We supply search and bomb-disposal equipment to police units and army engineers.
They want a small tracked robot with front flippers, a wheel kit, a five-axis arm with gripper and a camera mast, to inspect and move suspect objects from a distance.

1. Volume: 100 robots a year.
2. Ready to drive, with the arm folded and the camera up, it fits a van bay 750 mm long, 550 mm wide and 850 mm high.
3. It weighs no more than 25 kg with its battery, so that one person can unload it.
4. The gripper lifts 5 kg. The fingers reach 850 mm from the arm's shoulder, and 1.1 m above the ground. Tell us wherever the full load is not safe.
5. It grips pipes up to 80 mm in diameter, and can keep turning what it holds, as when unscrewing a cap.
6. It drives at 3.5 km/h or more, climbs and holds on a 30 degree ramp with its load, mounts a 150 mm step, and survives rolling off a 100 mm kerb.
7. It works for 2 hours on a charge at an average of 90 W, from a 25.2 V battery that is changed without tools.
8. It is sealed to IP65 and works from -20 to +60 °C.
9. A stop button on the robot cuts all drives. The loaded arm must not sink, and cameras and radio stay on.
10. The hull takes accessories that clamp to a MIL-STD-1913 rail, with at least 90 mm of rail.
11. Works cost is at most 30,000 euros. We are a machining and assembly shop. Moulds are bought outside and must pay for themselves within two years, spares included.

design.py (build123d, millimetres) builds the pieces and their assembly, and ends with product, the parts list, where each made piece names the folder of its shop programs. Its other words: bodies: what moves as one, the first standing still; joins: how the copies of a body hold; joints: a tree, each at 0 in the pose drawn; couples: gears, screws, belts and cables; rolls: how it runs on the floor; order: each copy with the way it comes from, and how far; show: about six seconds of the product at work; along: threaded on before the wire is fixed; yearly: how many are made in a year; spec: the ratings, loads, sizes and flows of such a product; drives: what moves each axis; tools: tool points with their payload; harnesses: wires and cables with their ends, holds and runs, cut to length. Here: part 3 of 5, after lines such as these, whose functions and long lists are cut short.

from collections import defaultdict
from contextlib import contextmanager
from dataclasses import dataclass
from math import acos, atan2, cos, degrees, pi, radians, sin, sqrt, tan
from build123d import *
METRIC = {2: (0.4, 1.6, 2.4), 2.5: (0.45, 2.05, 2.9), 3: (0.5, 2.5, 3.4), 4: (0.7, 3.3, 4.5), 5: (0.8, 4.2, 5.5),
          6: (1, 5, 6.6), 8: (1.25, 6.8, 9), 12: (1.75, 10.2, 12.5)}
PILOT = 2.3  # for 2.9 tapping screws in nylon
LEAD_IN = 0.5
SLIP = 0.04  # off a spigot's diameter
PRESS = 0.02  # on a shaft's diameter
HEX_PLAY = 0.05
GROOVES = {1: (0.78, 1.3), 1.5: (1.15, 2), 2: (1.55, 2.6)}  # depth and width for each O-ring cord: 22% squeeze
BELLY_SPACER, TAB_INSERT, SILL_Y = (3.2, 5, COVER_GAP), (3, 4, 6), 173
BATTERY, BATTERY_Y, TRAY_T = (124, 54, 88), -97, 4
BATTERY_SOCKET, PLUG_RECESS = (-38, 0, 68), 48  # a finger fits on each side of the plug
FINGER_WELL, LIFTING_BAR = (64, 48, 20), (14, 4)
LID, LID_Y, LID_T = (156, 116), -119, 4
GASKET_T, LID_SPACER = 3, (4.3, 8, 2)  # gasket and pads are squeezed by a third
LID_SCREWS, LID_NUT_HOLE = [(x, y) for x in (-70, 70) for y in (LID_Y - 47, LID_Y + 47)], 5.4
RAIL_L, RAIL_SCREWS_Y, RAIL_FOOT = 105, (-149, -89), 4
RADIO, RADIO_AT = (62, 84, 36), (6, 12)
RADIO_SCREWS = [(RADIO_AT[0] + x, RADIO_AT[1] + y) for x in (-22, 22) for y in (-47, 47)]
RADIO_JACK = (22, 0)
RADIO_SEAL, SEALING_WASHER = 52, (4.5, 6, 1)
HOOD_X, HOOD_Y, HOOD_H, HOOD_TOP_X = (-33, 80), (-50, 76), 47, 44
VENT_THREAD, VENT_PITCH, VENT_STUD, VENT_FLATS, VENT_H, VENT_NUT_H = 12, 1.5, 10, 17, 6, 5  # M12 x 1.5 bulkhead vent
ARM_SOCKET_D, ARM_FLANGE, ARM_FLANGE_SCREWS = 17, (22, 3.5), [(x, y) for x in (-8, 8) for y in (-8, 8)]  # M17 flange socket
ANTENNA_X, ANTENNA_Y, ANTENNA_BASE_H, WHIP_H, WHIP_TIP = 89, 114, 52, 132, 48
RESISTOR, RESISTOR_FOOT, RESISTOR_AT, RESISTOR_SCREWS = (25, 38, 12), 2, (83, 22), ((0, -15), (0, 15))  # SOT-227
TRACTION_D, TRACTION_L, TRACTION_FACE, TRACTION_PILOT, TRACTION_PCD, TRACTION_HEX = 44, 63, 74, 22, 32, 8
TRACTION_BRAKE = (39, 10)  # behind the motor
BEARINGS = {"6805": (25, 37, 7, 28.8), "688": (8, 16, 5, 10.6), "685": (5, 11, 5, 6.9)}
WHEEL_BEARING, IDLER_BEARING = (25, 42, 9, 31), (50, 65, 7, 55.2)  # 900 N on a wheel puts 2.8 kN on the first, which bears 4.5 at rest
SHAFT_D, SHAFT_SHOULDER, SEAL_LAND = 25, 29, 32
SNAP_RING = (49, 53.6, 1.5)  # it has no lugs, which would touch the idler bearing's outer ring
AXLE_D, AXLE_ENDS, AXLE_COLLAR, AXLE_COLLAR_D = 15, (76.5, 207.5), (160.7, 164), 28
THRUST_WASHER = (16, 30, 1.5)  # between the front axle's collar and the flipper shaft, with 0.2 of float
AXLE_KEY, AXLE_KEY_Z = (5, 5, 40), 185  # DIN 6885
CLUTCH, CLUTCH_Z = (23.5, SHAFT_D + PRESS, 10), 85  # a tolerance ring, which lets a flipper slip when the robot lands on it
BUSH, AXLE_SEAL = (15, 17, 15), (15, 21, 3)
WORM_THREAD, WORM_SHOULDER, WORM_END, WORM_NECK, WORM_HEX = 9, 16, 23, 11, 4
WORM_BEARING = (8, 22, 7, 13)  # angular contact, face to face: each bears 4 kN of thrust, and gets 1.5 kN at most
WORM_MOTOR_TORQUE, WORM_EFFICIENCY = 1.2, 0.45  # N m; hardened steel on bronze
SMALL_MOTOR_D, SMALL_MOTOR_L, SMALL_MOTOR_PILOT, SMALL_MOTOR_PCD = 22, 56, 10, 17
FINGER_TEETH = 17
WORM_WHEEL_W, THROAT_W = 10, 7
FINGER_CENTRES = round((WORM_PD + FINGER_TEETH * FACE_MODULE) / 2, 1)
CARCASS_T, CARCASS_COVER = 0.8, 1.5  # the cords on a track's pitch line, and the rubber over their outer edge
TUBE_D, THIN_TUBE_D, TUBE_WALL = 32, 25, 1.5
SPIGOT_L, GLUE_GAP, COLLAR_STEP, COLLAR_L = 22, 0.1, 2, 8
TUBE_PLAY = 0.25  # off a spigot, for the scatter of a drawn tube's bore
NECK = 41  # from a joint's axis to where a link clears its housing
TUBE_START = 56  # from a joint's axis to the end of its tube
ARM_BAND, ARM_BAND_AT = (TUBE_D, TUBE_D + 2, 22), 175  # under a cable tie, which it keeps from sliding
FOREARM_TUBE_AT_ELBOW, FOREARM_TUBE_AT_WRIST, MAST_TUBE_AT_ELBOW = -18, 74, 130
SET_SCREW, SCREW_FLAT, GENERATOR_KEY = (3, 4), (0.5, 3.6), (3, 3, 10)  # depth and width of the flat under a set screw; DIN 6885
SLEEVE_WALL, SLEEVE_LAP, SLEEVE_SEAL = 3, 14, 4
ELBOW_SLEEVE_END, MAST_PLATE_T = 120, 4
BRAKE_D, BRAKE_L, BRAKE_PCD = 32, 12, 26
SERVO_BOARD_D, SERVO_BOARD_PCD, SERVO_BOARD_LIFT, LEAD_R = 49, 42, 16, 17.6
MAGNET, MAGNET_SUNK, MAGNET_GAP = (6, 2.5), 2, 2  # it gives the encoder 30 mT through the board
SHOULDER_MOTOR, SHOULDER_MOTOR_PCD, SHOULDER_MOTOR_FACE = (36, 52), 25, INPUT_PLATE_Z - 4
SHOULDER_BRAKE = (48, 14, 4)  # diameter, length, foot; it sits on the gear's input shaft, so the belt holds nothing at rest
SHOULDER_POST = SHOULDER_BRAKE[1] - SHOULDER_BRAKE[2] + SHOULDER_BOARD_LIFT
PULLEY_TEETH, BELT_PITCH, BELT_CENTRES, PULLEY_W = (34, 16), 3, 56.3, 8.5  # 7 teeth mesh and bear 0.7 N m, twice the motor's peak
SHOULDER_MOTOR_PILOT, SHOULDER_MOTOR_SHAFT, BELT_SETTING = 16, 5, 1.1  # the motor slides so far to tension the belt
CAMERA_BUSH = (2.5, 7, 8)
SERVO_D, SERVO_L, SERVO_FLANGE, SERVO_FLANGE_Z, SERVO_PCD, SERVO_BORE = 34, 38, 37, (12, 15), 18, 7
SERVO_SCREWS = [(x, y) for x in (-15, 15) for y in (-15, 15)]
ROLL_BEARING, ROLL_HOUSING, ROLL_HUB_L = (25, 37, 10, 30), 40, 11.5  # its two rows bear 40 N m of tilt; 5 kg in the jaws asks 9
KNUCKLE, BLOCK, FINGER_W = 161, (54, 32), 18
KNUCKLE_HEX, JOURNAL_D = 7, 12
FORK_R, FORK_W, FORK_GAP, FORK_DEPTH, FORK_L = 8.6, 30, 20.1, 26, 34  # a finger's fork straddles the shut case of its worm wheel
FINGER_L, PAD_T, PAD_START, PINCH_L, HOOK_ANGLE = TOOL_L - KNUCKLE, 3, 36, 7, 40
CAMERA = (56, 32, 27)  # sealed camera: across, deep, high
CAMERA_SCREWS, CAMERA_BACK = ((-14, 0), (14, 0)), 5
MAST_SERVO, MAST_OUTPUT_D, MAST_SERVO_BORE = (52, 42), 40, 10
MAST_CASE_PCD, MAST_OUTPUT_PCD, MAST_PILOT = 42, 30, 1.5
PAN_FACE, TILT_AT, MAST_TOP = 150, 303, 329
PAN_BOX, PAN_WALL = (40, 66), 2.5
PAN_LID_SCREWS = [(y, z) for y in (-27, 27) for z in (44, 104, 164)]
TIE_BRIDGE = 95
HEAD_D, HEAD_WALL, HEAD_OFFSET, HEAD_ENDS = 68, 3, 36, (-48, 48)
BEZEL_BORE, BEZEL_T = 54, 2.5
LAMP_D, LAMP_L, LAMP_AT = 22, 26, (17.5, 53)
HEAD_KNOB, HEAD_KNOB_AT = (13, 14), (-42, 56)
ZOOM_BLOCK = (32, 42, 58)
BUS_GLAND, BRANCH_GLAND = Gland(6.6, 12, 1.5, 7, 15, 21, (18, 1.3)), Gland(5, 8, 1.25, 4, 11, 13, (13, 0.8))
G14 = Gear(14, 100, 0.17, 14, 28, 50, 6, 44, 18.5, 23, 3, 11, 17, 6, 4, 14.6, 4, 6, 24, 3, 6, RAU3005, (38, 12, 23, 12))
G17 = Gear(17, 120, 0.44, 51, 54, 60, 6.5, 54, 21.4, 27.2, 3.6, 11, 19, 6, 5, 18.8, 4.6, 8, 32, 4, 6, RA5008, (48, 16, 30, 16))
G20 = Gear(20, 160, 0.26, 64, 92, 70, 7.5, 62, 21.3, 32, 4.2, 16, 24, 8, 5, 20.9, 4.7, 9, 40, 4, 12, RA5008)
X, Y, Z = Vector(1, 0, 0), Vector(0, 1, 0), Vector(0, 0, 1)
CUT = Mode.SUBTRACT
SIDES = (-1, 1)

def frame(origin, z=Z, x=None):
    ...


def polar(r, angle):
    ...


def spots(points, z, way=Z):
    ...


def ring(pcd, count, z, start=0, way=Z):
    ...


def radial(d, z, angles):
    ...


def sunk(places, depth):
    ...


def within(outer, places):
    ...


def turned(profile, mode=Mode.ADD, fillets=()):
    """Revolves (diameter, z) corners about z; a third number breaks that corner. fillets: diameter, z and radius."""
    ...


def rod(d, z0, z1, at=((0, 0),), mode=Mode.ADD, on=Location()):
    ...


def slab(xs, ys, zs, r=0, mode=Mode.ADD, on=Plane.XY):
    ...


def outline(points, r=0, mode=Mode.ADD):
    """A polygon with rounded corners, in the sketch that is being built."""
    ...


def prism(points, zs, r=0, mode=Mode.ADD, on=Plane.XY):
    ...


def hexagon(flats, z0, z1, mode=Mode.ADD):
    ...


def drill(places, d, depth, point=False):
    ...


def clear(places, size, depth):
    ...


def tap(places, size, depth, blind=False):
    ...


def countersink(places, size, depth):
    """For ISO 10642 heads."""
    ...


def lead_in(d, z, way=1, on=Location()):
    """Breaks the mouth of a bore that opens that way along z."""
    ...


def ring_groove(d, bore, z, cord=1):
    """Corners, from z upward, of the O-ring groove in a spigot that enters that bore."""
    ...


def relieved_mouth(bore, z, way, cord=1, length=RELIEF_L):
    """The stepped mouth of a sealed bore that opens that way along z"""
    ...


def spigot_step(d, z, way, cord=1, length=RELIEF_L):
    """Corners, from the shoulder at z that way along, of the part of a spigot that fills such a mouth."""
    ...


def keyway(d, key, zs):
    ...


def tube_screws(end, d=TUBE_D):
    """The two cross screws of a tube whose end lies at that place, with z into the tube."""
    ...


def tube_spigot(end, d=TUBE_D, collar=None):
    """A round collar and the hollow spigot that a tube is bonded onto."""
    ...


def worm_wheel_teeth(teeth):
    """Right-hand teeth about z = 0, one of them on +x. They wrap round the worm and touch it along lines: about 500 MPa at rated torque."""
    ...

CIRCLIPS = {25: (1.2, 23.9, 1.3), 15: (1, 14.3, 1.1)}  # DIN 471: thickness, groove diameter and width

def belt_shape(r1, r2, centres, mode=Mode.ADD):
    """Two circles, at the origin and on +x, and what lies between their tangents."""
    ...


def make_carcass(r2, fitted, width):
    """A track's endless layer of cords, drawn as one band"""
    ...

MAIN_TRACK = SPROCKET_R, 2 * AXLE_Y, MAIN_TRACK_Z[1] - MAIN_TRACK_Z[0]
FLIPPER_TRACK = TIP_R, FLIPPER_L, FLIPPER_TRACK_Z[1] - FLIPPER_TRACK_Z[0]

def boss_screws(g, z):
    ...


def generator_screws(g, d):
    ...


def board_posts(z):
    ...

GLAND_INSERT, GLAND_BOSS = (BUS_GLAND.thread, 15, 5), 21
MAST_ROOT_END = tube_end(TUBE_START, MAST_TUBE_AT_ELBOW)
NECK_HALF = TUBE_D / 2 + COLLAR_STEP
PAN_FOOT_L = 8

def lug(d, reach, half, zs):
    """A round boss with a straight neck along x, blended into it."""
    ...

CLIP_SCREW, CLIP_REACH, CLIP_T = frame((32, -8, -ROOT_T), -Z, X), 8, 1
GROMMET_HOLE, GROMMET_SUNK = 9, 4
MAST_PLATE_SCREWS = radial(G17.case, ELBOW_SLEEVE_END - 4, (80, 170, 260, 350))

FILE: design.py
def fork_screws(d):
    return [radial(d, side * (FORK_W + FORK_GAP) / 4, [210])[0] for side in SIDES]


FINGER_FACE, PINCH_X = 1.6, FINGER_CENTRES - 0.1


def jaw_line(depth):
    """A jaw's face from root to tip, so deep under the pad's surface: a notch, a hook and a flat for pinching.
    The hooks close 24 degrees behind the middle of a 60 mm pipe, and 10 behind that of an 89 mm one."""
    notch, hook = FINGER_FACE + PAD_T, FINGER_L - PINCH_L + depth * tan(radians(HOOK_ANGLE / 2))
    rise = (PINCH_X - notch) / tan(radians(HOOK_ANGLE))
    return [(notch - depth, PAD_START), (notch - depth, hook - rise), (PINCH_X - depth, hook), (PINCH_X - depth, FINGER_L)]


def make_finger():
    """z is the knuckle's axis, y runs to the tip, x toward the other finger."""
    half = FORK_W / 2
    with BuildPart() as finger:
        with BuildSketch(Plane.XY.offset(-half)) as shape:
            Circle(FORK_R)
            outline([(-FORK_R, 0), (FINGER_FACE, 0), *jaw_line(PAD_T)[1:], (7, FINGER_L), (-FORK_R, 69)])
            fillet(shape.vertices().filter_by(lambda v: 5 < v.Y < FORK_L), 6.5)
            fillet(shape.vertices().filter_by(lambda v: FORK_L < v.Y < FINGER_L - 1), 3.5)
            fillet(shape.vertices().group_by(Axis.Y)[-1].sort_by(Axis.X)[0], 3)
        extrude(amount=FORK_W)
        slab((-12, 12), (-12, FORK_DEPTH), (-FORK_GAP / 2, FORK_GAP / 2), mode=CUT)
        for side in SIDES:
            slab((-12, FINGER_CENTRES), (FORK_L, FINGER_L), (side * FINGER_W / 2, side * half), mode=CUT)
        hexagon(KNUCKLE_HEX + HEX_PLAY, -half, half, CUT)
        tap(fork_screws(2 * FORK_R), 3, FORK_R)
    return finger.part


def make_finger_worm_wheel():
    half = WORM_WHEEL_W / 2
    with BuildPart() as wheel:
        worm_wheel_teeth(FINGER_TEETH)
        hexagon(KNUCKLE_HEX + HEX_PLAY, -half, half, CUT)
    return wheel.part


def make_jaw_pad():
    """Lies as its finger does."""
    face, back = jaw_line(0), jaw_line(PAD_T)
    with BuildPart() as pad:
        with BuildSketch(Plane.XY.offset(-FINGER_W / 2)) as shape:
            outline(face + back[::-1])
            fillet([shape.vertices().sort_by_distance(corner)[0] for corner in back[1:3]], 3.5)
            for start, end, ribs in zip(face, face[1:], (6, 3)):
                with Locations(*[Vector(start) + (Vector(end) - Vector(start)) * (k / ribs) for k in range(1, ribs)]):
                    Circle(0.9, mode=CUT)
        extrude(amount=FINGER_W)
    return pad.part


# ======== Camera mast

MAST_FACE = ELBOW_SLEEVE_END + MAST_PLATE_T
MAST_SERVO_BACK = MAST_FACE - MAST_PILOT
MAST_OUTPUT_Z = MAST_SERVO_BACK + MAST_SERVO[1]
MAST_ROOT_Z = MAST_OUTPUT_Z - MAST_PILOT, MAST_OUTPUT_Z + 5
MAST_PLATE_FLOOR, MAST_PLATE_SEAL = ELBOW_SLEEVE_END - 1, ELBOW_SLEEVE_END - 10.3
MAST_CASE_SCREWS, MAST_ROOT_SCREWS = ring(MAST_CASE_PCD, 6, MAST_PLATE_FLOOR, 0, -Z), ring(MAST_OUTPUT_PCD, 6, MAST_ROOT_Z[1])


def make_mast_plate():
    """Closes the elbow sleeve and carries the actuator that keeps the mast upright as the arm moves."""
    bore, inner, seat = G17.case - 2 * SLEEVE_WALL - SLIP, MAST_PLATE_SEAL - 1.2, MAST_SERVO[0] + SLIP
    with BuildPart() as plate:
        turned([(34, MAST_PLATE_FLOOR), (bore - 11, MAST_PLATE_FLOOR), (bore - 11, inner), (bore, inner, 0.3),
                *ring_groove(bore, bore + SLIP, MAST_PLATE_SEAL), *spigot_step(bore, ELBOW_SLEEVE_END, -1)[::-1], (G17.case, ELBOW_SLEEVE_END),
                (G17.case, MAST_FACE, 1), (seat, MAST_FACE, 0.3), (seat, MAST_SERVO_BACK), (34, MAST_SERVO_BACK)])
        countersink(MAST_CASE_SCREWS, 3, MAST_SERVO_BACK - MAST_PLATE_FLOOR)
        tap(MAST_PLATE_SCREWS, 4, 10)
    return plate.part


def make_mast_root():
    reach, (inner, outer) = TUBE_START - COLLAR_L, MAST_ROOT_Z
    with BuildPart() as root:
        lug(MAST_OUTPUT_D + 8, reach, NECK_HALF, MAST_ROOT_Z)
        slab((NECK, reach), (-NECK_HALF, NECK_HALF), (MAST_TUBE_AT_ELBOW, outer))
        rod(2 * NECK_HALF, NECK - TUBE_START, -COLLAR_L, on=MAST_ROOT_END)
        tube_spigot(MAST_ROOT_END)
        rod(MAST_OUTPUT_D + SLIP, inner, MAST_OUTPUT_Z, mode=CUT)
        lead_in(MAST_OUTPUT_D + SLIP, inner, -1)
        clear(MAST_ROOT_SCREWS, 3, outer - MAST_OUTPUT_Z)
        tap(spots([(0, 0)], outer), 8, outer - MAST_OUTPUT_Z)
    return root.part


PAN_FOOT_END = frame((0, 0, -PAN_FOOT_L), -Z, X)


def make_pan_foot():
    """Tops the mast tube and carries the pan actuator's output."""
    spigot, end = TUBE_D - 2 * TUBE_WALL - TUBE_PLAY, -PAN_FOOT_L - SPIGOT_L
    with BuildPart() as foot:
        turned([(10, end), (spigot, end, LEAD_IN), (spigot, -PAN_FOOT_L), (2 * NECK_HALF, -PAN_FOOT_L, LEAD_IN), (2 * NECK_HALF, 0, 2), (10, 0)])
        clear(ring(SERVO_PCD, 4, 0, 45), 3, -end)
        tap(tube_screws(PAN_FOOT_END), 4, 12)
    return foot.part


TILT_SERVO = frame((PAN_BOX[0] / 2 + SERVO_FLANGE_Z[1], 0, TILT_AT - PAN_FACE), -X, Z)


def pan_outline(inset=0):
    """y, z of the pan box, from the pan actuator's output face."""
    half, low, top = PAN_BOX[1] / 2 - inset, SERVO_FLANGE_Z[1] + 2.8 * inset, MAST_TOP - PAN_FACE - inset
    side = [(half - 13, low), (half, low + 20 - inset), (half, top - 10), (half - 10, top)]
    return side + [(-y, z) for y, z in side[::-1]]


def make_pan_box():
    half = PAN_BOX[0] / 2
    with BuildPart() as box:
        prism(pan_outline(), (-half + PAN_WALL, half), 5, on=Plane.YZ)
        chamfer(box.edges().group_by(Axis.X)[-1], 1.2)
        prism(pan_outline(PAN_WALL), (-half, half - PAN_WALL), 3, CUT, Plane.YZ)
        slab((-20, 20), (-20, 20), (SERVO_FLANGE_Z[1], SERVO_FLANGE_Z[1] + 7), 3, on=Plane(TILT_SERVO))
        slab((-half, half - 2), (-20, 20), (SERVO_FLANGE_Z[1], SERVO_FLANGE_Z[1] + 7))
        rod(8, -half + PAN_WALL, half - 2, PAN_LID_SCREWS, on=Location(Plane.YZ))
        slab((1.5, half - 2), (-2.5, 2.5), (TIE_BRIDGE - 9, TIE_BRIDGE + 9))
        slab((5, half - PAN_WALL), (-2.5, 2.5), (TIE_BRIDGE - 6, TIE_BRIDGE + 6), mode=CUT)
        for servo in (Location(), TILT_SERVO):
            rod(SERVO_D + 0.4, SERVO_FLANGE_Z[1], SERVO_FLANGE_Z[1] + 7.5, mode=CUT, on=servo)
            drill(within(servo, spots(SERVO_SCREWS, SERVO_FLANGE_Z[1], -Z)), PILOT, 7.5)
        drill([frame((-half + PAN_WALL, y, z), -X) for y, z in PAN_LID_SCREWS], PILOT, 9)
    return box.part


def make_pan_lid():
    half = PAN_BOX[0] / 2
    with BuildPart() as lid:
        prism(pan_outline(), (-half, -half + PAN_WALL), 5, on=Plane.YZ)
        chamfer(lid.edges().group_by(Axis.X)[0], 1.2)
        slab((-half, half), (-20.3, 20.3), (0, SERVO_FLANGE_Z[1] + 7.3), mode=CUT)
        clear([frame((-half, y, z), -X) for y, z in PAN_LID_SCREWS], 3, PAN_WALL)
    return lid.part


HEAD_MOUNT = frame((-HEAD_OFFSET, 0, 0), X, Z)  # camera head: z is the line of sight, y up
HEAD_BORE, HEAD_PAD, WINDOW_D = HEAD_D - 2 * HEAD_WALL, 7, 63.5
LAMPS = [(side * LAMP_AT[0], LAMP_AT[1]) for side in SIDES]
LAMP_FRONT = HEAD_ENDS[1] - 6
ZOOM_SCREWS = [frame((0, -HEAD_D / 2 + 5, z), -Y) for z in (-4, 30)]
HEAD_BACK_SCREWS = radial(HEAD_D, HEAD_ENDS[0] + 4, (30, 150, 270))
HEAD_BACK_STEP, HEAD_BACK_SEAL = 6.2, HEAD_ENDS[0] + 8.2


def make_camera_housing():
    back, front = HEAD_ENDS
    lamp_back = LAMP_FRONT - LAMP_L - 18
    with BuildPart() as housing:
        turned([(0, back), (HEAD_D, back), (HEAD_D, front, 0.8), (0, front)])
        rod(LAMP_D + 6, lamp_back, LAMP_FRONT, LAMPS)
        for side in SIDES:  # lamp stalks
            prism([(side * 7, 26), (side * 21, 22), (side * 24, 46), (side * 11, 46)], (lamp_back, LAMP_FRONT - 8))
        (x, y), (d, length) = HEAD_KNOB_AT, HEAD_KNOB  # a stud beside the lamps, onto which an aiming laser clips
        prism([(x, y + 3), (x, y - 3), (-LAMP_AT[0], y - 14), (-LAMP_AT[0], y - 6)], (LAMP_FRONT - length, LAMP_FRONT - 8))
        rod(d, LAMP_FRONT - length, LAMP_FRONT, [HEAD_KNOB_AT])
        rod(HEAD_BORE, back, front, mode=CUT)
        relieved_mouth(HEAD_BORE, back, -1, 2, HEAD_BACK_STEP)
        rod(28, 0, HEAD_PAD, on=HEAD_MOUNT)
        rod(31, HEAD_OFFSET + 27, HEAD_OFFSET + HEAD_D / 2 + 0.5, on=HEAD_MOUNT)
        slab((-8, 8), (-HEAD_BORE / 2 - 1, -ZOOM_BLOCK[1] / 2), (-12, 38))  # bed of the zoom block
        rod(WINDOW_D + 0.3, front - 4, front, mode=CUT)
        rod(LAMP_D + 0.2, LAMP_FRONT - LAMP_L - 1, LAMP_FRONT, LAMPS, CUT)
        rod(LAMP_D - 3, lamp_back + 2.5, LAMP_FRONT, LAMPS, CUT)
        for side in SIDES:  # ways for the lamps' leads
            prism([(side * 9, 20), (side * 18, 20), (side * 21.5, 48), (side * 13, 48)], (lamp_back + 2.5, lamp_back + 12), mode=CUT)
        rod(9, 0, HEAD_PAD, mode=CUT, on=HEAD_MOUNT)
        clear(within(HEAD_MOUNT, ring(SERVO_PCD, 4, HEAD_PAD, 45)), 3, HEAD_PAD)
        rod(25, HEAD_OFFSET + 20, HEAD_OFFSET + HEAD_D, mode=CUT, on=HEAD_MOUNT)  # reaches the four screws
        clear(ZOOM_SCREWS, 3, 9)
        drill(sunk(ZOOM_SCREWS, -6), 6.5, 6)
        clear(HEAD_BACK_SCREWS, 3, HEAD_WALL + 1)
    return housing.part


def make_window_bezel():
    """Frames the glass, and takes knocks before it."""
    front = HEAD_ENDS[1]
    with BuildPart() as bezel:
        turned([(BEZEL_BORE, front - 2), (WINDOW_D, front - 2), (WINDOW_D, front), (HEAD_D, front), (HEAD_D, front + BEZEL_T, 1), (BEZEL_BORE + 3, front + BEZEL_T)])
    return bezel.part


def make_camera_back():
    back, tip, bore = HEAD_ENDS[0], HEAD_BACK_SEAL + 4, HEAD_BORE - 0.3
    with BuildPart() as cap:
        turned([(0, back - 8), (HEAD_D - 18, back - 8), (HEAD_D, back - 2), (HEAD_D, back), *spigot_step(bore, back, 1, 2, HEAD_BACK_STEP),
                *ring_groove(bore, HEAD_BORE, HEAD_BACK_SEAL, 2), (bore, tip, LEAD_IN), (bore - 7, tip), (bore - 17, back + 7),
                (bore - 17, back - 5.5), (0, back - 5.5)])
        drill(HEAD_BACK_SCREWS, PILOT, 10.3)
    return cap.part


# ======== Bought parts

SCREW_HEADS = {"Cap": {2.5: (4.5, 2.5), 3: (5.5, 3), 4: (7, 4), 5: (8.5, 5)}, "Button": {3: (5.7, 1.65), 4: (7.6, 2.2), 6: (10.5, 3.3)},
               "Countersunk": {d: (2.24 * d, 0.62 * d) for d in (2, 2.5, 3, 4, 5)}, "Tapping": {2.9: (5.5, 2.4)}}
SCREW_STANDARDS = {"Cap": "ISO4762 M", "Button": "ISO7380 M", "Countersunk": "ISO10642 M", "Tapping": "TAPPING "}


def make_screw(kind, d, length):
    head, high = SCREW_HEADS[kind][d]
    top = 0 if kind == "Countersunk" else high
    shape = {"Cap": [(d, 0), (head, 0), (head, high, 0.1 * d)], "Countersunk": [(d, -high), (head, 0)]}.get(
        kind, [(d, 0), (head, 0), (head, 0.25 * high), (0.85 * head, 0.65 * high), (0.6 * head, high)])
    with BuildPart() as screw:
        turned([(0, -length), (d, -length), *shape, (0, top)])
        hexagon((0.8 if kind == "Cap" else 0.62) * d, top - 0.55 * high, top, CUT)
    return screw.part


def make_ring(bore, outside, width):
    with BuildPart() as part:
        turned([(bore, 0), (outside, 0), (outside, width), (bore, width)])
    return part.part


def make_o_ring(bore, cord):
    with BuildPart() as seal:
        Torus((bore + cord) / 2, cord / 2)
    return seal.part


def make_pin(d, length):
    with BuildPart() as pin:
        turned([(0, 0), (d, 0, 0.3), (d, length, 0.3), (0, length)])
    return pin.part


def raceway(d, width):
    """The line on which a bearing's rings meet; balls and rollers are drawn as a band on the outer one"""
    return [(d, 0), (d, 0.3 * width), (d - 0.8, 0.3 * width), (d - 0.8, 0.7 * width), (d, 0.7 * width), (d, width)]


def make_inner_ring(bore, outside, width, race):
    with BuildPart() as inner:
        turned([(bore, 0, 0.3), *raceway(race, width), (bore, width, 0.3)])
    return inner.part

def make_outer_ring(bore, outside, width, race):
    with BuildPart() as outer:
        turned([(outside, 0, 0.3), (outside, width, 0.3), *raceway(race + 0.06, width)[::-1]])
    return outer.part


def make_circlip(size):
    thick, groove, _ = CIRCLIPS[size]
    with BuildPart() as clip:
        with BuildSketch():
            with Locations((-0.4, 0)):
                Circle(groove / 2 + 0.09 * size + 0.4)
            with Locations(*[polar(groove / 2 + 2, side * 300 / size) for side in SIDES]):
                Circle(1.9)
                Circle(0.8, mode=CUT)
            Circle(groove / 2, mode=CUT)
            with Locations((groove / 2, 0)):
                Rectangle(12, 1.6, mode=CUT)
        extrude(amount=-thick)
    return clip.part


def make_slit_ring(bore, outside, width):
    with BuildPart() as band:
        add(make_ring(bore, outside, width))
        slab((0, outside), (-1, 1), (0, width), mode=CUT)
    return band.part


def make_clutch_ring():
    """A slit band of spring steel; drawn as fitted and without its waves"""
    return make_slit_ring(CLUTCH[0], CLUTCH[1] + 3 * PRESS, CLUTCH[2])


def make_key(d, key):
    width, height, length = key
    with BuildPart() as part:
        with BuildSketch(Plane((d / 2 - 0.6 * height, 0, 0), x_dir=Z, z_dir=X)):
            SlotOverall(length, width)
        extrude(amount=height)
    return part.part


def make_standoff(size, flats, length, stud):
    with BuildPart() as post:
        hexagon(flats, 0, length)
        rod(size, -stud, 0)
        drill(spots([(0, 0)], length), size, 7)
    return post.part


def gearmotor(d, length, pilot, pcd, screws, thread, start):
    with BuildPart() as motor:
        turned([(0, -length), (d, -length, 1), (d, -0.55 * length - 0.5), (d - 1, -0.55 * length), (d, -0.55 * length + 0.5), (d, 0, LEAD_IN),
                (pilot - SLIP, 0), (pilot - SLIP, 2), (0.55 * pilot + 0.1, 2), (0.55 * pilot + 0.1, -8), (0, -8)])
        drill(ring(pcd, screws, 0, start), thread, 6)
    return motor.part


def gearmotor_shaft(pilot, flats, length):
    with BuildPart() as shaft:
        rod(0.55 * pilot, -7.9, 2)
        hexagon(flats, 2, length)
    return shaft.part


def make_traction_motor():
    d, length = TRACTION_BRAKE
    with BuildPart() as motor:
        add(gearmotor(TRACTION_D, TRACTION_L, TRACTION_PILOT, TRACTION_PCD, 4, 3, 45))
        rod(d, -TRACTION_L - length, -TRACTION_L)
    return motor.part


def make_worm_motor():
    return gearmotor(SMALL_MOTOR_D, SMALL_MOTOR_L, SMALL_MOTOR_PILOT, SMALL_MOTOR_PCD, 2, 2, 0)


def make_circular_spline(g):
    with BuildPart() as spline:
        turned([(g.teeth_d + 0.1, 0), (g.od - 0.02, 0, LEAD_IN), (g.od - 0.02, g.width, LEAD_IN), (g.teeth_d + 0.1, g.width)])
        drill(ring(g.pcd, 6 if g is G14 else 12, g.width), 3.5, g.width)
    return spline.part


def make_flexspline(g):
    d, top = g.teeth_d - 0.2, g.cup + g.width
    with BuildPart() as cup:
        turned([(g.boss_bore, 0), (g.boss, 0), (g.boss, 0.3), (d - 0.4, 0.3, 1.5), (d - 0.4, g.cup - 0.5), (d, g.cup), (d, top), (d - 1.4, top),
                (d - 1.4, 0.8, 1.2), (g.boss, 0.8), (g.boss, g.boss_t), (g.boss_bore, g.boss_t)])
        clear(boss_screws(g, g.boss_t), g.boss_thread, g.boss_t)
    return cup.part


def make_wave_generator(g):
    d, race = g.teeth_d - 1.8, 0.82 * g.teeth_d
    with BuildPart() as plug:
        turned([(g.shaft, 0), (d, 0), (d, g.width - 0.3), (race + 2, g.width - 0.3), (race + 2, g.width - 2), (race - 2, g.width - 2),
                (race - 2, g.width - 0.3), (g.hub, g.width - 0.3), (g.hub, g.width + g.hub_h), (g.shaft, g.width + g.hub_h)])
        drill(generator_screws(g, g.hub), 3, g.hub / 2)
        if g is G20:
            keyway(g.shaft, GENERATOR_KEY, (0, g.width + g.hub_h))
    return plug.part


def make_stator(g):
    outside, stack, rotor, _ = g.stator
    with BuildPart() as stator:
        turned([(rotor + 3, 0), (outside - 2, 0, 1), (outside - 2, 3.5), (outside, 3.5), (outside, stack + 3.5), (outside - 2, stack + 3.5),
                (outside - 2, stack + 7), (rotor + 3, stack + 7), (rotor + 3, stack + 3.5), (rotor + 1, stack + 3.5), (rotor + 1, 3.5), (rotor + 3, 3.5)])
    return stator.part


def make_rotor(g):
    return make_ring(g.stator[3], g.stator[2], g.stator[1] + 1)


def make_brake():
    with BuildPart() as brake:
        turned([(20, 0), (BRAKE_D, 0), (BRAKE_D, BRAKE_L, LEAD_IN), (12.4, BRAKE_L), (12.4, 3.1), (20, 3.1)])
        clear(ring(BRAKE_PCD, 2, BRAKE_L), 2.5, BRAKE_L)
        drill(ring(BRAKE_PCD, 2, BRAKE_L), 4.8, 7)
    return brake.part


def make_shoulder_brake():
    """The board's three posts stand in its notches and screw it down."""
    d, length, foot = SHOULDER_BRAKE
    with BuildPart() as brake:
        turned([(20, 0), (d, 0), (d, length, LEAD_IN), (12.4, length), (12.4, 3.1), (20, 3.1)])
        clear(board_posts(length), 2.5, length)
        drill(board_posts(length), 8, length - foot)
    return brake.part


def flatted_bore(d, zs):
    with BuildSketch(Plane.XY.offset(zs[0])) as bore:
        Circle(d / 2)
        with Locations((d - 0.5, 0)):
            Rectangle(d, d, mode=CUT)
    extrude(bore.sketch, zs[1] - zs[0], mode=CUT)


def make_brake_hub():
    with BuildPart() as hub:
        turned([(0, 1), (19, 1), (19, 3), (12, 3), (12, 9), (0, 9)])
        flatted_bore(8, (1, 9))
    return hub.part


def make_shoulder_motor():
    (d, length), pilot, bore = SHOULDER_MOTOR, SHOULDER_MOTOR_PILOT - SLIP, SHOULDER_MOTOR_SHAFT + 0.1
    with BuildPart() as motor:
        turned([(0, -length), (d, -length, 1), (d, 0, LEAD_IN), (pilot, 0), (pilot, 2), (bore, 2), (bore, -20), (0, -20)])
        drill(ring(SHOULDER_MOTOR_PCD, 3, 0, 30), 3, 6)
    return motor.part


def make_shoulder_motor_shaft():
    with BuildPart() as shaft:
        rod(SHOULDER_MOTOR_SHAFT, -19.9, 13)
        slab((SHOULDER_MOTOR_SHAFT / 2 - 0.5, 3), (-3, 3), (4, 13), mode=CUT)
    return shaft.part


def pulley_r(teeth):
    return teeth * BELT_PITCH / (2 * pi) - 0.38


def make_pulley(teeth, bore, flanges=()):
    """Pulleys and belt are drawn without their teeth"""
    d = 2 * pulley_r(teeth)
    with BuildPart() as pulley:
        rod(d, 0, PULLEY_W)
        for z in flanges:
            rod(d + 3.5, z, z + 0.9)
        flatted_bore(bore + SLIP, (0, PULLEY_W))
    return pulley.part


def make_shoulder_belt():
    large, small = map(pulley_r, PULLEY_TEETH)
    with BuildPart() as belt:
        with BuildSketch():
            belt_shape(large + 1.2, small + 1.2, BELT_CENTRES)
            belt_shape(large, small, BELT_CENTRES, CUT)
        extrude(amount=6)
    return belt.part


SLIP_RING_SCREWS = ((-10, 0), (10, 0))
SERVO_SOCKET_Y = 11.5


def make_servo_case():
    half = SERVO_FLANGE / 2
    with BuildPart() as case:
        turned([(26.2, 3), (SERVO_D, 3, 1), (SERVO_D, SERVO_L, LEAD_IN), (9.1, SERVO_L), (9.1, 9.1), (26.2, 9.1)])
        slab((-half, half), (-half, half), SERVO_FLANGE_Z, 3)
        rod(9.1, *SERVO_FLANGE_Z, mode=CUT)
        clear(spots(SERVO_SCREWS, SERVO_FLANGE_Z[1]), 3, 3)
        drill(spots(SLIP_RING_SCREWS, SERVO_L), 2.5, 6)
    return case.part


def make_servo_output():
    with BuildPart() as output:
        turned([(SERVO_BORE, 0), (26, 0, LEAD_IN), (26, 9), (9, 9), (9, SERVO_L - 0.5), (SERVO_BORE, SERVO_L - 0.5)])
        drill(ring(SERVO_PCD, 4, 0, 45, -Z), 3, 7)
    return output.part


def make_mast_servo_case():
    (d, length), shaft = MAST_SERVO, MAST_SERVO_BORE + 2.1
    with BuildPart() as case:
        turned([(MAST_OUTPUT_D + 0.2, 3), (d, 3, 1), (d, length, LEAD_IN), (shaft, length), (shaft, 9.1), (MAST_OUTPUT_D + 0.2, 9.1)])
        drill(ring(MAST_CASE_PCD, 6, length), 3, 6)
    return case.part


def make_mast_servo_output():
    bore, end = MAST_SERVO_BORE, MAST_SERVO[1] - 0.5
    with BuildPart() as output:
        turned([(bore, 0), (MAST_OUTPUT_D, 0, LEAD_IN), (MAST_OUTPUT_D, 9), (bore + 2, 9), (bore + 2, end), (bore, end)])
        drill(ring(MAST_OUTPUT_PCD, 6, 0, 0, -Z), 3, 8)
    return output.part


def make_slip_ring():
    with BuildPart() as capsule:
        with BuildSketch():
            SlotOverall(26, 8)
        extrude(amount=1.6)
        rod(12.5, 0, 16)
        rod(SERVO_BORE + 0.1, 0, 10, mode=CUT)
        clear(spots(SLIP_RING_SCREWS, 1.6), 2.5, 1.6)
    return capsule.part


CAMERA_FOOT = 3.6


def make_camera():
    """Looks along y; a lens between four lamps."""
    wide, deep, high = CAMERA
    face = frame((0, deep - CAMERA_BACK, high / 2), Y, X)
    with BuildPart() as camera:
        slab((-wide / 2, wide / 2), (-CAMERA_BACK, deep - CAMERA_BACK), (0, high))
        fillet(camera.edges().filter_by(Axis.Y), 4)
        drill([face], 16, 1.5)
        rod(9, -1.5, -0.5, on=face)
        drill(within(face, spots([(x, y) for x in (-17, 17) for y in (-5.5, 5.5)], 0)), 7, 1)
        drill(spots(CAMERA_SCREWS, high), 6.2, high - CAMERA_FOOT)
        clear(spots(CAMERA_SCREWS, CAMERA_FOOT), 3, CAMERA_FOOT)
        slab((-5, 5), (-CAMERA_BACK, 4), (0, 9), mode=CUT)  # recess in which its potted lead leaves
    return camera.part


def make_zoom_block():
    wide, high, long = ZOOM_BLOCK
    with BuildPart() as block:
        slab((-wide / 2, wide / 2), (-high / 2, high / 2), (-16, long - 22), 3)
        turned([(0, long - 22), (30, long - 22), (30, long - 16), (25, long - 16), (22, long - 18), (0, long - 17)])
        drill(sunk(ZOOM_SCREWS, HEAD_D / 2 - 5 - high / 2), 3, 5)
    return block.part


def make_lamp():
    with BuildPart() as lamp:
        turned([(0, -LAMP_L), (LAMP_D, -LAMP_L, LEAD_IN), (LAMP_D, 0), (LAMP_D - 3, 0), (7, -3), (5, -1.5), (0, -1)])
    return lamp.part


def make_hole_plug():
    """A rubber bung, squeezed in its 25 mm hole, with a bead behind the wall."""
    with BuildPart() as plug:
        turned([(0, 1.5), (29, 1.5, 1), (29, 0), (26, 0), (26, -7.6), (27, -7.7), (24.4, -10), (21, -10), (21, -0.5), (0, -0.5)])
    return plug.part


def make_grommet():
    """Its two lips lie against the curved wall of the mast tube."""
    tube_axis = Pos(0, 0, GROMMET_SUNK - TUBE_D / 2) * Rot(0, 90, 0)
    with BuildPart() as wall:
        rod(TUBE_D, -10, 10, on=tube_axis)
        rod(TUBE_D - 2 * TUBE_WALL, -10, 10, mode=CUT, on=tube_axis)
        rod(GROMMET_HOLE, 0, 6, mode=CUT)
    with BuildPart() as grommet:
        turned([(BRANCH_GLAND.cable, 0), (12, 0, 0.5), (12, 6, 1), (BRANCH_GLAND.cable, 6)])
        add(wall.part, mode=CUT)
    return grommet.part


def make_gland(size):
    d, (body, nut, dome) = size.thread, (round(size.high * share) for share in (0.25, 0.4, 0.75))
    with BuildPart() as gland:
        turned([(0, -size.stud), (d, -size.stud), (d, 0), (d + 1, 0), (d + 1, dome), (size.flats - 0.5, dome), (size.cable + 3, size.high), (0, size.high)])
        hexagon(size.flats, 0, body)
        hexagon(size.flats, nut, dome)
        rod(size.cable, -size.stud, size.high, mode=CUT)
    return gland.part


def make_membrane_vent():
    """Air passes the stud, the membrane across its bore and the ports under the cap; its sealing ring isn't drawn"""
    bore, port, membrane = 7, 2, 0.3
    floor = VENT_H - port - 1
    with BuildPart() as vent:
        hexagon(VENT_FLATS, 0, VENT_H)
        turned([(0, -VENT_STUD), (VENT_THREAD, -VENT_STUD, LEAD_IN), (VENT_THREAD, 0), (0, 0)])
        rod(bore, -VENT_STUD, floor - membrane, mode=CUT)
        rod(bore, floor, floor + port, mode=CUT)
        for angle in (30, 90, 150):
            slab((-VENT_FLATS, VENT_FLATS), (-port / 2, port / 2), (floor, floor + port), mode=CUT, on=Plane.XY.rotated((0, 0, angle)))
    return vent.part


def make_cable_clip():
    """The cable runs along z; the foot lies toward -y and reaches out along x."""
    r = BUS_GLAND.cable / 2 + CLIP_T
    with BuildPart() as clip:
        rod(2 * r, -4, 4)
        slab((0, CLIP_REACH + 4), (-r, 2 * CLIP_T - r), (-4, 4))
        rod(BUS_GLAND.cable, -4, 4, mode=CUT)
        clear([frame((CLIP_REACH, 2 * CLIP_T - r, 0), Y)], 3, 2 * CLIP_T)
    return clip.part


STRAP_T = 1


def make_lashing_ring():
    """An oblong ring, folded up in its strap."""
    with BuildPart() as lashing:
        with BuildSketch():
            with Locations((0, 19)):
                RectangleRounded(19, 25, 6)
                RectangleRounded(13, 19, 3, mode=CUT)
        extrude(amount=3)
        fillet(lashing.edges().filter_by(Plane.XY), 1.2)
        slab((-5, 5), (-5, 7), (0, STRAP_T), 2)
        slab((-3, 3), (5.5, 10), (0, 4))
        clear(spots([(0, 0)], STRAP_T), 4, STRAP_T)
    return lashing.part


def make_arm_socket():
    (side, thick), d = ARM_FLANGE, ARM_SOCKET_D
    with BuildPart() as socket:
        slab((-side / 2, side / 2), (-side / 2, side / 2), (0, thick), 3)
        turned([(0, -6), (d - 1, -6, LEAD_IN), (d - 1, 0), (d, 0), (d, 17), (0, 17)])
        clear(spots(ARM_FLANGE_SCREWS, thick), 2.5, thick)
    return socket.part


ARM_PLUG_H = 54


def make_arm_plug():
    with BuildPart() as plug:
        turned([(ARM_SOCKET_D, 9), (21, 9, LEAD_IN), (21, 23), (17, 23), (18, 25), (18, 42), (10, ARM_PLUG_H), (0, ARM_PLUG_H), (0, 17), (ARM_SOCKET_D, 17)])
    return plug.part


ANTENNA_JACK_Z = 42


def make_antenna_base():
    with BuildPart() as base:
        turned([(0, -14), (12, -14), (12, 0), (22, 0), (22, 6, 1), (17, 6), (17, 34), (20, 34), (20, ANTENNA_BASE_H, 1.5), (6, ANTENNA_BASE_H),
                (6, ANTENNA_BASE_H - 10), (0, ANTENNA_BASE_H - 10)])
        rod(6.4, 8, 15, on=frame((0, 0, ANTENNA_JACK_Z), X))  # SMA jack
    return base.part


def make_antenna():
    lean = 42
    with BuildPart() as whip:
        turned([(0, -8), (6, -8), (6, 0), (12, 0), (12, 12), (8, 18), (0, 18)])
        with BuildLine(Plane.XZ):
            FilletPolyline((0, 18), (0, WHIP_H), (WHIP_TIP * sin(radians(lean)), WHIP_H + WHIP_TIP * cos(radians(lean))), radius=40)
        with BuildSketch(Plane.XY.offset(18)):
            Circle(4)
        sweep()
    return whip.part


def make_nut(d, flats, high):
    with BuildPart() as nut:
        hexagon(flats, 0, high)
        rod(d, 0, high, mode=CUT)
    return nut.part


SWITCH_DEPTH = 24


def make_main_switch():
    with BuildPart() as switch:
        turned([(0, -SWITCH_DEPTH), (16, -SWITCH_DEPTH), (16, 0), (42, 0), (42, 20, 3), (26, 20), (24, 30), (0, 30)])
        slab((-4, 4), (-17, 17), (26, 42), 3)
    return switch.part


def make_stop_button():
    with BuildPart() as button:
        turned([(0, -SWITCH_DEPTH), (16, -SWITCH_DEPTH), (16, 0), (22, 0), (22, 6), (14, 6), (14, 11), (29, 11), (29, 20, 3), (0, 21)])
    return button.part


def make_battery():
    (long, wide, top), (x, y, z), (well_x, well_y, deep), (bar, thick) = BATTERY, BATTERY_SOCKET, FINGER_WELL, LIFTING_BAR
    with BuildPart() as pack:
        slab((-long / 2, long / 2), (-wide / 2, wide / 2), (0, top), 4)
        slab((-well_x / 2, well_x / 2), (-well_y / 2, well_y / 2), (top - deep, top), 8, CUT)
        slab((-bar / 2, bar / 2), (-well_y / 2, well_y / 2), (top - thick, top))  # two fingers hook under it
        slab((x - PLUG_RECESS / 2, x + PLUG_RECESS / 2), (y, wide), (z - 8, top), mode=CUT)
    return pack.part


def make_radio():
    (wide, long, high), (x, y) = RADIO, RADIO_AT
    with BuildPart() as radio:
        slab((-wide / 2, wide / 2), (-long / 2, long / 2), (0, high), 4)
        slab((-26, 26), (-long / 2 - 9, long / 2 + 9), (0, 5), 3)
        rod(10, high, HOOD_H + 1, [(RADIO_JACK[0] - x, RADIO_JACK[1] - y)])
        clear(spots([(px - x, py - y) for px, py in RADIO_SCREWS], 5), 3, 5)
        turned([(RADIO_SEAL - 1, 0), (RADIO_SEAL + 3, 0), (RADIO_SEAL + 3, GROOVES[1.5][0]), (RADIO_SEAL - 1, GROOVES[1.5][0])], CUT)
    return radio.part


def make_braking_resistor():
    wide, long, high = RESISTOR
    with BuildPart() as resistor:
        slab((-wide / 2, wide / 2), (-long / 2, long / 2), (0, high), 3)
        clear(spots(RESISTOR_SCREWS, high), 4, high)
        drill(spots(RESISTOR_SCREWS, high), 9, high - RESISTOR_FOOT)
    return resistor.part


def make_rail():
    """MIL-STD-1913."""
    side = [(7.8, 0), (7.8, 3), (10.6, 5.8), (10.6, 6.4), (7.8, 9.2)]
    with BuildPart() as rail:
        prism(side + [(-x, z) for x, z in side[::-1]], (-RAIL_L / 2, RAIL_L / 2), on=Plane.XZ)
        with Locations((0, 0, 9.2)), GridLocations(0, 10, 1, 9):
            Box(22, 5.3, 6, mode=CUT)
        holes = spots([(0, y - LID_Y) for y in RAIL_SCREWS_Y], 9.2)
        drill(holes, 8, 9.2 - RAIL_FOOT)
        clear(holes, 4, 9.2)
    return rail.part


def make_thumb_screw():
    with BuildPart() as screw:
        turned([(0, -12), (4, -12), (4, 0), (8, 0), (8, 3), (12, 3), (12, 8, 0.8), (0, 8)])
    return screw.part


def make_sealing_lip():
    web, _, thick = SEALING_WASHER
    side = [(3.3, 0.3), (3.6, -0.15), (3.9, -0.15), (web - 0.02, 0)]
    with BuildPart() as lip:
        turned(side + [(d, thick - z) for d, z in side[::-1]])
    return lip.part


def make_lid_nut():
    with BuildPart() as nut:
        turned([(0, -9.8), (5.2, -9.8, LEAD_IN), (5.2, -2), (7.9, -2), (7.9, 0), (LID_NUT_HOLE, 0), (LID_NUT_HOLE, 1.4), (4, 1.4), (4, -5.7), (0, -5.7)])
    return nut.part


# ======== Parts list

PIECES, MAKERS = {}, {}
AL, AL_HARD, STAINLESS, BRONZE, NYLON = "aluminium 6061-T6", "aluminium 7075-T6", "stainless steel 303", "phosphor bronze", "PA12"
ANODISED, BLACK, BEIGE = "#1d1d21 anodised aluminium", "#26272a plastic", "#d6cc9e rubber"


def made(material, finish, *names):
    for name in names:
        folder = name.lower().replace(" ", "_")
        PIECES[name], MAKERS[name] = {"folder": folder, "material": material, "finish": finish}, globals()["make_" + folder]


def bought(name, sold_as, maker, *sizes, **facts):
    PIECES[name], MAKERS[name] = {"bought": sold_as, **facts}, lambda: maker(*sizes)


def threads(places, d, depth, male=False, pitch=None):
    return [{"male": male, "d": d, "pitch": pitch or METRIC[d][0], "from": place.position, "to": (place * Pos(0, 0, -depth)).position} for place in places]


def unit(material, finish, grams, **more):
    return {"material": material, "finish": finish, "grams": grams, **more}


made(AL, ANODISED, "Side plate", "Turret beam", "Deck", "Belly plate", "Corner housing", "Motor mount", "Worm case", "Worm plate", "Worm cap",
     "Flipper plate", "Turret foot", "Turret housing", "Turret yoke", "Shoulder housing", "Shoulder input plate", "Upper arm root",
     "Upper arm tube", "Elbow housing", "Elbow sleeve", "Forearm root", "Forearm tube", "Forearm collar", "Wrist tube", "Wrist sleeve",
     "Wrist housing", "Wrist body", "Gripper block", "Mast root", "Mast tube", "Pan foot", "Motor housing 14",
     "Motor housing 17", "Retainer 14", "Retainer 20", "Roll housing", "Front corner housing", "Board rail", "Gripper housing", "Knuckle cover")
made(AL, "#6b6e73 anodised aluminium", "Battery lid")
made(AL_HARD, ANODISED, "Flipper shaft", "Rear axle", "Tip axle", "Finger", "Output hub 14", "Output hub 17", "Output hub 20",
     "Clamp disc 14", "Clamp disc 17", "Clamp disc 20", "Mast plate", "Roll hub", "Hub insert", "Sprocket hub")
made(STAINLESS, "stainless steel", "Front axle", "Knuckle shaft", "Rotor shaft 14", "Rotor shaft 17", "Shoulder input shaft")
made("stainless steel 420", "stainless steel", "Worm")  # hardened
made(BRONZE, "bronze", "Flipper worm wheel", "Finger worm wheel", "Knuckle journal")
made("foam", "black foam", "Battery pad", "Lid gasket", "Belt cover gasket", "Belly gasket")  # closed-cell EPDM
made(NYLON, BLACK, "End cover", "Battery tray", "Radio cover", "Tip idler", "Flipper guide", "Belt cover", "Elbow cap", "Wrist cap",
     "Wrist lid", "Pan box", "Pan lid", "Camera housing", "Camera back", "Window bezel")
made("PA6-GF30", BLACK, "Drive sprocket", "Idler sprocket", "Flipper sprocket", "Sprocket flange", "Track guide", "Wheel rim")
made("rubber EPDM", BEIGE, "Main track", "Flipper track")  # 80 Shore A, cured on cords, which keep the tension
made("rubber NR", "black rubber", "Tyre")
made("rubber EPDM", "black rubber", "Jaw pad")
made("FR4", "green plastic", "Main board", "Servo board")

STEEL, ALLOY = "bright steel", "aluminium"
for number, sizes in BEARINGS.items():
    bought(f"Bearing {number} inner ring", f"BEARING {number}", make_inner_ring, *sizes)
    bought(f"Bearing {number} outer ring", f"BEARING {number}", make_outer_ring, *sizes)
for name, sold, sizes, grams in (("Bearing 708", "angular contact ball bearing 708 A 2RS, 8 x 22 x 7, stainless", WORM_BEARING, 12),
                                 ("Bearing 3805", "double row angular contact ball bearing 3805 2RS, 25 x 37 x 10, stainless", ROLL_BEARING, 33),
                                 ("Bearing 6905", "deep groove ball bearing 6905 2RS, 25 x 42 x 9, stainless", WHEEL_BEARING, 42),
                                 ("Bearing 6810", "deep groove ball bearing 6810 2RS, 50 x 65 x 7, stainless", IDLER_BEARING, 51)):
    bought(f"{name} inner ring", sold, make_inner_ring, *sizes, **unit("stainless bearing steel", STEEL, grams / 3))
    bought(f"{name} outer ring", sold, make_outer_ring, *sizes, **unit("stainless bearing steel", STEEL, 2 * grams / 3))
for size, (thick, *_) in CIRCLIPS.items():
    bought(f"Circlip {size}", f"shaft circlip DIN 471 {size} x {thick}", make_circlip, size, flexible=True, **unit("spring steel", "blackened steel", size / 14))
bought("Snap ring", "snap ring for shafts SW 50 x 1.5", make_slit_ring, *SNAP_RING, flexible=True, **unit("stainless spring steel 301", STEEL, 4))
for name, sizes, grams in (("Main", MAIN_TRACK, 28), ("Flipper", FLIPPER_TRACK, 9)):  # 2 kN a mm of width for each unit of strain
    bought(f"{name} track cords", f"endless polyester cord band, dipped, {sizes[2] - CARCASS_COVER:g} wide", make_carcass, *sizes,
           flexible=True, **unit("polyester fabric", "brown fabric", grams))
# Seals and bushes are sold oversize for their bores; they are drawn as fitted
bought("Axle seal", "shaft seal 15 x 21 x 3, NBR", make_ring, *AXLE_SEAL, **unit("rubber NBR", "black rubber", 1.3))
bought("Corner seal", "shaft seal 32 x 42 x 4, NBR", make_ring, SEAL_LAND, WHEEL_BEARING[1], 4, **unit("rubber NBR", "black rubber", 3))
bought("Bush", "wrapped composite bush 15 x 17 x 15", make_ring, *BUSH, **unit("steel with PTFE", "grey steel", 5))
bought("Axle key", "parallel key DIN 6885 A 5 x 5 x 40, stainless", make_key, AXLE_D, AXLE_KEY, **unit("stainless steel", STEEL, 8))
bought("Clutch ring", "tolerance ring BN 25 x 10, slips at 33 N m", make_clutch_ring, flexible=True, **unit("stainless spring steel 301", STEEL, 2))
bought("Thrust washer", "polymer thrust washer 16 x 30 x 1.5", make_ring, *THRUST_WASHER, **unit("acetal (POM)", "black plastic", 1))
bought("Hub set screw, thread lock", "ISO4026 M4x6", make_pin, 4, -6, material="stainless steel", finish="stainless steel")
bought("Wheel washer", "large washer 6.4 x 24 x 1.5, stainless", make_ring, 6.4, 24, 1.5, **unit("stainless steel", "blackened steel", 5))
sold = "brushless planetary gear motor 44 mm, 24 V 70 W, 26 to 1, 185 rpm, 2.7 N m, with encoder, CAN drive and power-off brake 0.2 N m"
bought("Traction motor", sold, make_traction_motor, **unit("steel", "grey steel", 486, threads=threads(ring(TRACTION_PCD, 4, 0, 45), 3, 6)))
bought("Traction motor shaft", sold, gearmotor_shaft, TRACTION_PILOT, TRACTION_HEX, 14, **unit("steel", STEEL, 14))
sold = f"brushless planetary gear motor 22 mm, 24 V 20 W, 84 to 1, 120 rpm, {WORM_MOTOR_TORQUE} N m, with encoder and CAN drive"
bought("Worm motor", sold, make_worm_motor, **unit("steel", "grey steel", 105, threads=threads(ring(SMALL_MOTOR_PCD, 2, 0), 2, 6)))
bought("Worm motor shaft", sold, gearmotor_shaft, SMALL_MOTOR_PILOT, WORM_HEX, 9.8, **unit("steel", STEEL, 2.7))
for g, (spline_g, cup_g, plug_g, ring_g) in ((G14, (45, 18, 27, 11)), (G17, (75, 30, 45, 40)), (G20, (130, 40, 100, 40))):
    sold = f"strain wave reducer, high-torque cup set size {g.size}, {g.ratio} to 1, {g.steady} N m on average, boss drilled for M{g.boss_thread}"
    bought(f"Circular spline {g.size}", sold, make_circular_spline, g, **unit("cast iron", "grey steel", spline_g))
    bought(f"Flexspline {g.size}", sold, make_flexspline, g, **unit("alloy steel", STEEL, cup_g))
    bought(f"Wave generator {g.size}", sold, make_wave_generator, g,
           **unit("bearing steel", STEEL, plug_g, threads=threads(generator_screws(g, g.hub), 3, (g.hub - g.shaft) / 2)))
    sold, sizes = "crossed roller bearing {} x {} x {}".format(*g.roller), (*g.roller, sum(g.roller[:2]) / 2)
    bought(f"Roller bearing {g.bore} inner ring", sold, make_inner_ring, *sizes, **unit("bearing steel", STEEL, ring_g - 3))
    bought(f"Roller bearing {g.bore} outer ring", sold, make_outer_ring, *sizes, **unit("bearing steel", STEEL, ring_g + 3))
    bought(f"Joint seal {g.bore + 5}", f"shaft seal {g.bore + 5} x {g.bore + 12} x 3, NBR", make_ring, g.bore + 5, g.bore + 12, 3, **unit("rubber NBR", "black rubber", 3))
for g, stator_g, rotor_g in ((G14, 74, 26), (G17, 145, 58)):
    sold = f"frameless torque motor {g.stator[0]} x {g.stator[1]}, 24 V, {g.motor} N m"
    bought(f"Stator {g.stator[0]}", sold, make_stator, g, **unit("electrical steel", "copper", stator_g))
    bought(f"Rotor {g.stator[0]}", sold, make_rotor, g, **unit("steel", "grey steel", rotor_g))
sold = "power-off holding brake 0.4 N m, 24 V 5 W, bore 8"  # a slim servo brake whose sizes are estimated
bought("Brake", sold, make_brake, **unit("steel", "zinc steel", 42))
bought("Brake hub", sold, make_brake_hub, **unit("steel", STEEL, 7))
sold = "power-off holding brake 0.62 N m, 48 x 14, 24 V 5 W, bore 8"
bought("Shoulder brake", sold, make_shoulder_brake, **unit("steel", "zinc steel", 110))
bought("Shoulder brake hub", sold, make_brake_hub, **unit("steel", STEEL, 7))
bought("Encoder magnet", "diametric encoder magnet 6 x 2.5", make_pin, *MAGNET, **unit("neodymium", "nickel", 0.5))
bought("Set screw, thread lock", "ISO4026 M3x4", make_pin, SET_SCREW[0], -SET_SCREW[1], material="stainless steel", finish="stainless steel")
bought("Generator key", "parallel key DIN 6885 A 3 x 3 x 10", make_key, G20.shaft, GENERATOR_KEY, **unit("steel C45", STEEL, 0.7))
sold = f"brushless servo motor 36 mm, 24 V 30 W, {G20.motor} N m"
bought("Shoulder motor", sold, make_shoulder_motor, **unit("steel", "black paint", 250, threads=threads(ring(SHOULDER_MOTOR_PCD, 3, 0, 30), 3, 6)))
bought("Shoulder motor shaft", sold, make_shoulder_motor_shaft, **unit("steel", STEEL, 3))
bought("Large pulley", "timing pulley GT3, 3 mm pitch, 34 teeth, 6 mm belt, no flanges, D bore 8", make_pulley, PULLEY_TEETH[0], 8, **unit(ALLOY, ALLOY, 15))
bought("Small pulley", "timing pulley GT3, 3 mm pitch, 16 teeth, 6 mm belt, D bore 5", make_pulley, PULLEY_TEETH[1], SHOULDER_MOTOR_SHAFT, (0, PULLEY_W - 0.9),
       **unit(ALLOY, ALLOY, 4))
bought("Shoulder belt", "timing belt GT3, 3 mm pitch, 6 wide, endless, 189 long, 63 teeth", make_shoulder_belt, **unit("rubber CR", "black rubber", 2))
for length, stud in ((SHOULDER_POST, 8), (SERVO_BOARD_LIFT, 4)):
    bought(f"Board post {length}", f"male-female hexagon standoff M2.5 x {length} + {stud}, 4.5 across flats", make_standoff, 2.5, 4.5, length, stud,
           **unit("brass", "nickel", length / 8, threads=threads([Location()], 2.5, stud, True) + threads([Pos(0, 0, length)], 2.5, 7)))
bought("Braking resistor", "thick-film power resistor SOT-227, 4.7 ohms, with leads; bears 100 watts on a heat sink", make_braking_resistor,
       **unit("ceramic", "black plastic", 30))
sold = "hollow-shaft servo actuator 34 mm, strain wave 100 to 1, 24 V, 2.4 N m, absolute encoder, CAN, IP65"
bought("Servo actuator", sold, make_servo_case, **unit(ALLOY, ANODISED, 110, threads=threads(spots(SLIP_RING_SCREWS, SERVO_L), 2.5, 6)))
bought("Servo actuator output", sold, make_servo_output, **unit("stainless steel", STEEL, 30, threads=threads(ring(SERVO_PCD, 4, 0, 45, -Z), 3, 7)))
sold = "hollow-shaft servo actuator 52 mm, strain wave 100 to 1, 24 V, 6 N m, with power-off brake 0.1 N m, absolute encoder, CAN, IP65"
bought("Mast actuator", sold, make_mast_servo_case, **unit(ALLOY, ANODISED, 270, threads=threads(ring(MAST_CASE_PCD, 6, MAST_SERVO[1]), 3, 6)))
bought("Mast actuator output", sold, make_mast_servo_output, **unit("stainless steel", STEEL, 80, threads=threads(ring(MAST_OUTPUT_PCD, 6, 0, 0, -Z), 3, 8)))
sold = "capsule slip ring 12.5 mm, 4 ways, 2 A"
bought("Slip ring", sold, make_slip_ring, **unit("plastic", "black plastic", 6))
bought("Slip ring rotor", sold, make_pin, SERVO_BORE - SLIP, 18, **unit("plastic", "black plastic", 2))
bought("Camera", "sealed colour camera with four LEDs, 12 V 2 W, composite video, potted lead, IP67", make_camera, **unit(ALLOY, "#33363b anodised aluminium", 60))
bought("Zoom camera", "10x zoom camera block, 12 V 3 W, composite video, CAN control, with two lamp outputs", make_zoom_block,
       **unit("steel", "black plastic", 95, threads=threads(sunk(ZOOM_SCREWS, HEAD_D / 2 - 5 - ZOOM_BLOCK[1] / 2), 3, 5)))
bought("Camera window", "glass window 63.5 x 2", make_pin, WINDOW_D, 2, **unit("glass", "dark grey clear", 16))
bought("Lamp", "LED lamp module 22 mm, 12 V 1.5 W, IP67", make_lamp, **unit(ALLOY, "chrome", 15))
bought("Hole plug", "sealing plug for a 25 mm hole, EPDM, IP67", make_hole_plug, **unit("rubber EPDM", "black rubber", 3))
for name, sold, size, grams in (("Cable gland", "M8 with sealing ring, cable 3.5 to 5.5", BRANCH_GLAND, 3), ("Bus gland", "M12 x 1.5 with sealing ring, cable 3.5 to 7", BUS_GLAND, 4)):
    bought(name, f"cable gland {sold} mm, IP68", make_gland, size, **unit("PA6", "black plastic", grams, threads=threads([Location()], size.thread, size.stud, True, size.pitch)))
bought("Membrane vent", "bulkhead membrane vent M12 x 1.5 with sealing ring, ePTFE, 1 litre a minute at 70 mbar, IP67", make_membrane_vent,
       **unit("PA6", "black plastic", 2, threads=threads([Location()], VENT_THREAD, VENT_STUD, True, VENT_PITCH)))
bought("Vent nut", "locknut M12 x 1.5, nylon", make_nut, VENT_THREAD, VENT_FLATS, VENT_NUT_H,
       **unit("PA6", "black plastic", 0.8, threads=threads([Pos(0, 0, VENT_NUT_H)], VENT_THREAD, VENT_NUT_H, pitch=VENT_PITCH)))
bought("Gland insert", "threaded insert M12 x 1.5, 15 x 5, brass", make_ring, *GLAND_INSERT,
       **unit("brass", "brass", 3, threads=threads([Pos(0, 0, GLAND_INSERT[2])], BUS_GLAND.thread, GLAND_INSERT[2], pitch=BUS_GLAND.pitch)))
bought("Arm band", "adhesive-lined heat-shrink sleeve 40 mm, 22 long", make_ring, *ARM_BAND, **unit("polyolefin", "grey plastic", 2))
bought("Cable clip", "P-clip for 6.6 mm cable, nylon", make_cable_clip, **unit("PA6", "black plastic", 0.6))
bought("Lashing ring", "lashing ring 19 x 25 with strap, stainless", make_lashing_ring, **unit("stainless steel", "chrome", 5))
bought("Grommet", "rubber grommet for a 9 mm hole, bore 5", make_grommet, **unit("rubber EPDM", "black rubber", 0.5))
bought("Camera grommet", "split sealing grommet for a 7 mm hole, bore 2.5", make_ring, CAMERA_BUSH[0], CAMERA_BUSH[1] + 0.8, CAMERA_BUSH[2],
       **unit("rubber EPDM", "black rubber", 0.4))
COUPLING_THREAD = {"d": ARM_SOCKET_D, "pitch": 1, "from": [0, 0, 9], "to": [0, 0, 17]}  # M17 x 1
bought("Arm socket", "M17 flange socket, 17 pins, 3.6 A, IP67, with gasket and leads", make_arm_socket,
       **unit("zinc", "nickel", 24, threads=[{"male": True, **COUPLING_THREAD}]))
bought("Arm plug", "M17 cable plug, 17 pins, 3.6 A, IP67", make_arm_plug, **unit("PA6", "black plastic", 32, threads=[{"male": False, **COUPLING_THREAD}]))
bought("Antenna base", "bulkhead antenna base M12 with SMA jack", make_antenna_base,
       **unit(ALLOY, ANODISED, 38, threads=threads([Location()], 12, 14, True) + threads([Pos(0, 0, ANTENNA_BASE_H)], 6, 10)))
bought("Antenna", "flexible whip antenna 2.4 GHz, 175 long", make_antenna, **unit("TPU", "black plastic", 22, threads=threads([Location()], 6, 8, True)))
bought("Antenna nut", "ISO4035 M12", make_nut, 12, 18, 6)
PANEL_THREAD = {"d": 16, "pitch": 1, "from": [0, 0, 0]}
bought("Panel nut", "panel nut M16 x 1", make_nut, 16, 19, 3, **unit("stainless steel", STEEL, 3, threads=[{"male": False, "to": [0, 0, 3], **PANEL_THREAD}]))
bought("Main switch", "rotary battery switch 32 V 40 A, 16 mm panel hole, IP67", make_main_switch,
       **unit("PA6", "black plastic", 45, threads=[{"male": True, "to": [0, 0, -SWITCH_DEPTH], **PANEL_THREAD}]))
bought("Emergency stop button", "emergency stop button 16 mm, 2 NC, 24 V 1 A, IP65", make_stop_button,
       **unit("PA6", "red plastic", 22, threads=[{"male": True, "to": [0, 0, -SWITCH_DEPTH], **PANEL_THREAD}]))
bought("Battery", "lithium-ion battery 25.2 V 7.6 Ah, 40 A, with protection board, thermistor and lifting bar", make_battery, **unit("plastic", "#3d4430 plastic", 1050))
bought("Radio", "mesh radio with video encoder, 12 V 6 W, two SMA jacks", make_radio, **unit(ALLOY, ALLOY, 210))
bought("Accessory rail", "MIL-STD-1913 rail section, 105 long", make_rail, **unit(ALLOY, ANODISED, 38))
bought("Thumb screw", "knurled thumb screw M4 x 12, stainless", make_thumb_screw, **unit("stainless steel", "blackened steel", 6, threads=threads([Location()], 4, 12, True)))
bought("Lid nut", "self-clinching blind nut M4, closed end, stainless", make_lid_nut,
       **unit("stainless steel", "stainless steel", 1.5, threads=threads([Pos(0, 0, 1.4)], 4, 7.1)))
sold = "bonded seal M3, 3.3 x 6 x 1, nitrile"
bought("Sealing washer", sold, make_ring, *SEALING_WASHER, **unit("stainless steel", "stainless steel", 0.1))
bought("Sealing washer lip", sold, make_sealing_lip, **unit("rubber NBR", "black rubber", 0.01))
bought("Belly spacer", "spacer sleeve 3.2 x 5 x 1, aluminium", make_ring, *BELLY_SPACER, **unit(ALLOY, ALLOY, 0.03))
bought("Tab insert", "INSERT M3x6", make_ring, *TAB_INSERT[:2], -TAB_INSERT[2])
bought("Lid spacer", "spacer sleeve 4.3 x 8 x 2, aluminium", make_ring, *LID_SPACER, **unit(ALLOY, ALLOY, 0.2))


# ======== Assembly, in its order
# Outside seams that have no O-ring or gasket (corner flanges, retainers, shoulder plate, wrist and pan lids, gripper housing and
# covers, the seats of cameras and actuators) are bedded in a compound that doesn't set; it holds nothing and isn't drawn

PLACES, BODIES = defaultdict(list), defaultdict(list)
STEPS, JOINS, JOINTS, COUPLES, DRIVES, WHEELS = [[]], [], [], [], [], []


def along(place, way=Z):
    return (place * Pos(way)).position - place.position


def copy_of(piece, place, body):
    PLACES[piece].append(place)
    BODIES[body].append(f"{piece}-{len(PLACES[piece])}")
    return BODIES[body][-1]


def put(copies, way, travel, **more):
    STEPS[-1].append({"put": copies, **({"from": way, "travel": travel} if STEPS[-1] else {}), **more})


def fit(piece, place, body, way=Z, travel=60, **joins):
    """Adds a copy that comes from that way of its own place; joins: glue=, press= the copy that holds it."""
    name = copy_of(piece, place, body)
    put([name], along(place, way), travel)
    JOINS.extend([name, other, kind] for kind, other in joins.items())
    return name
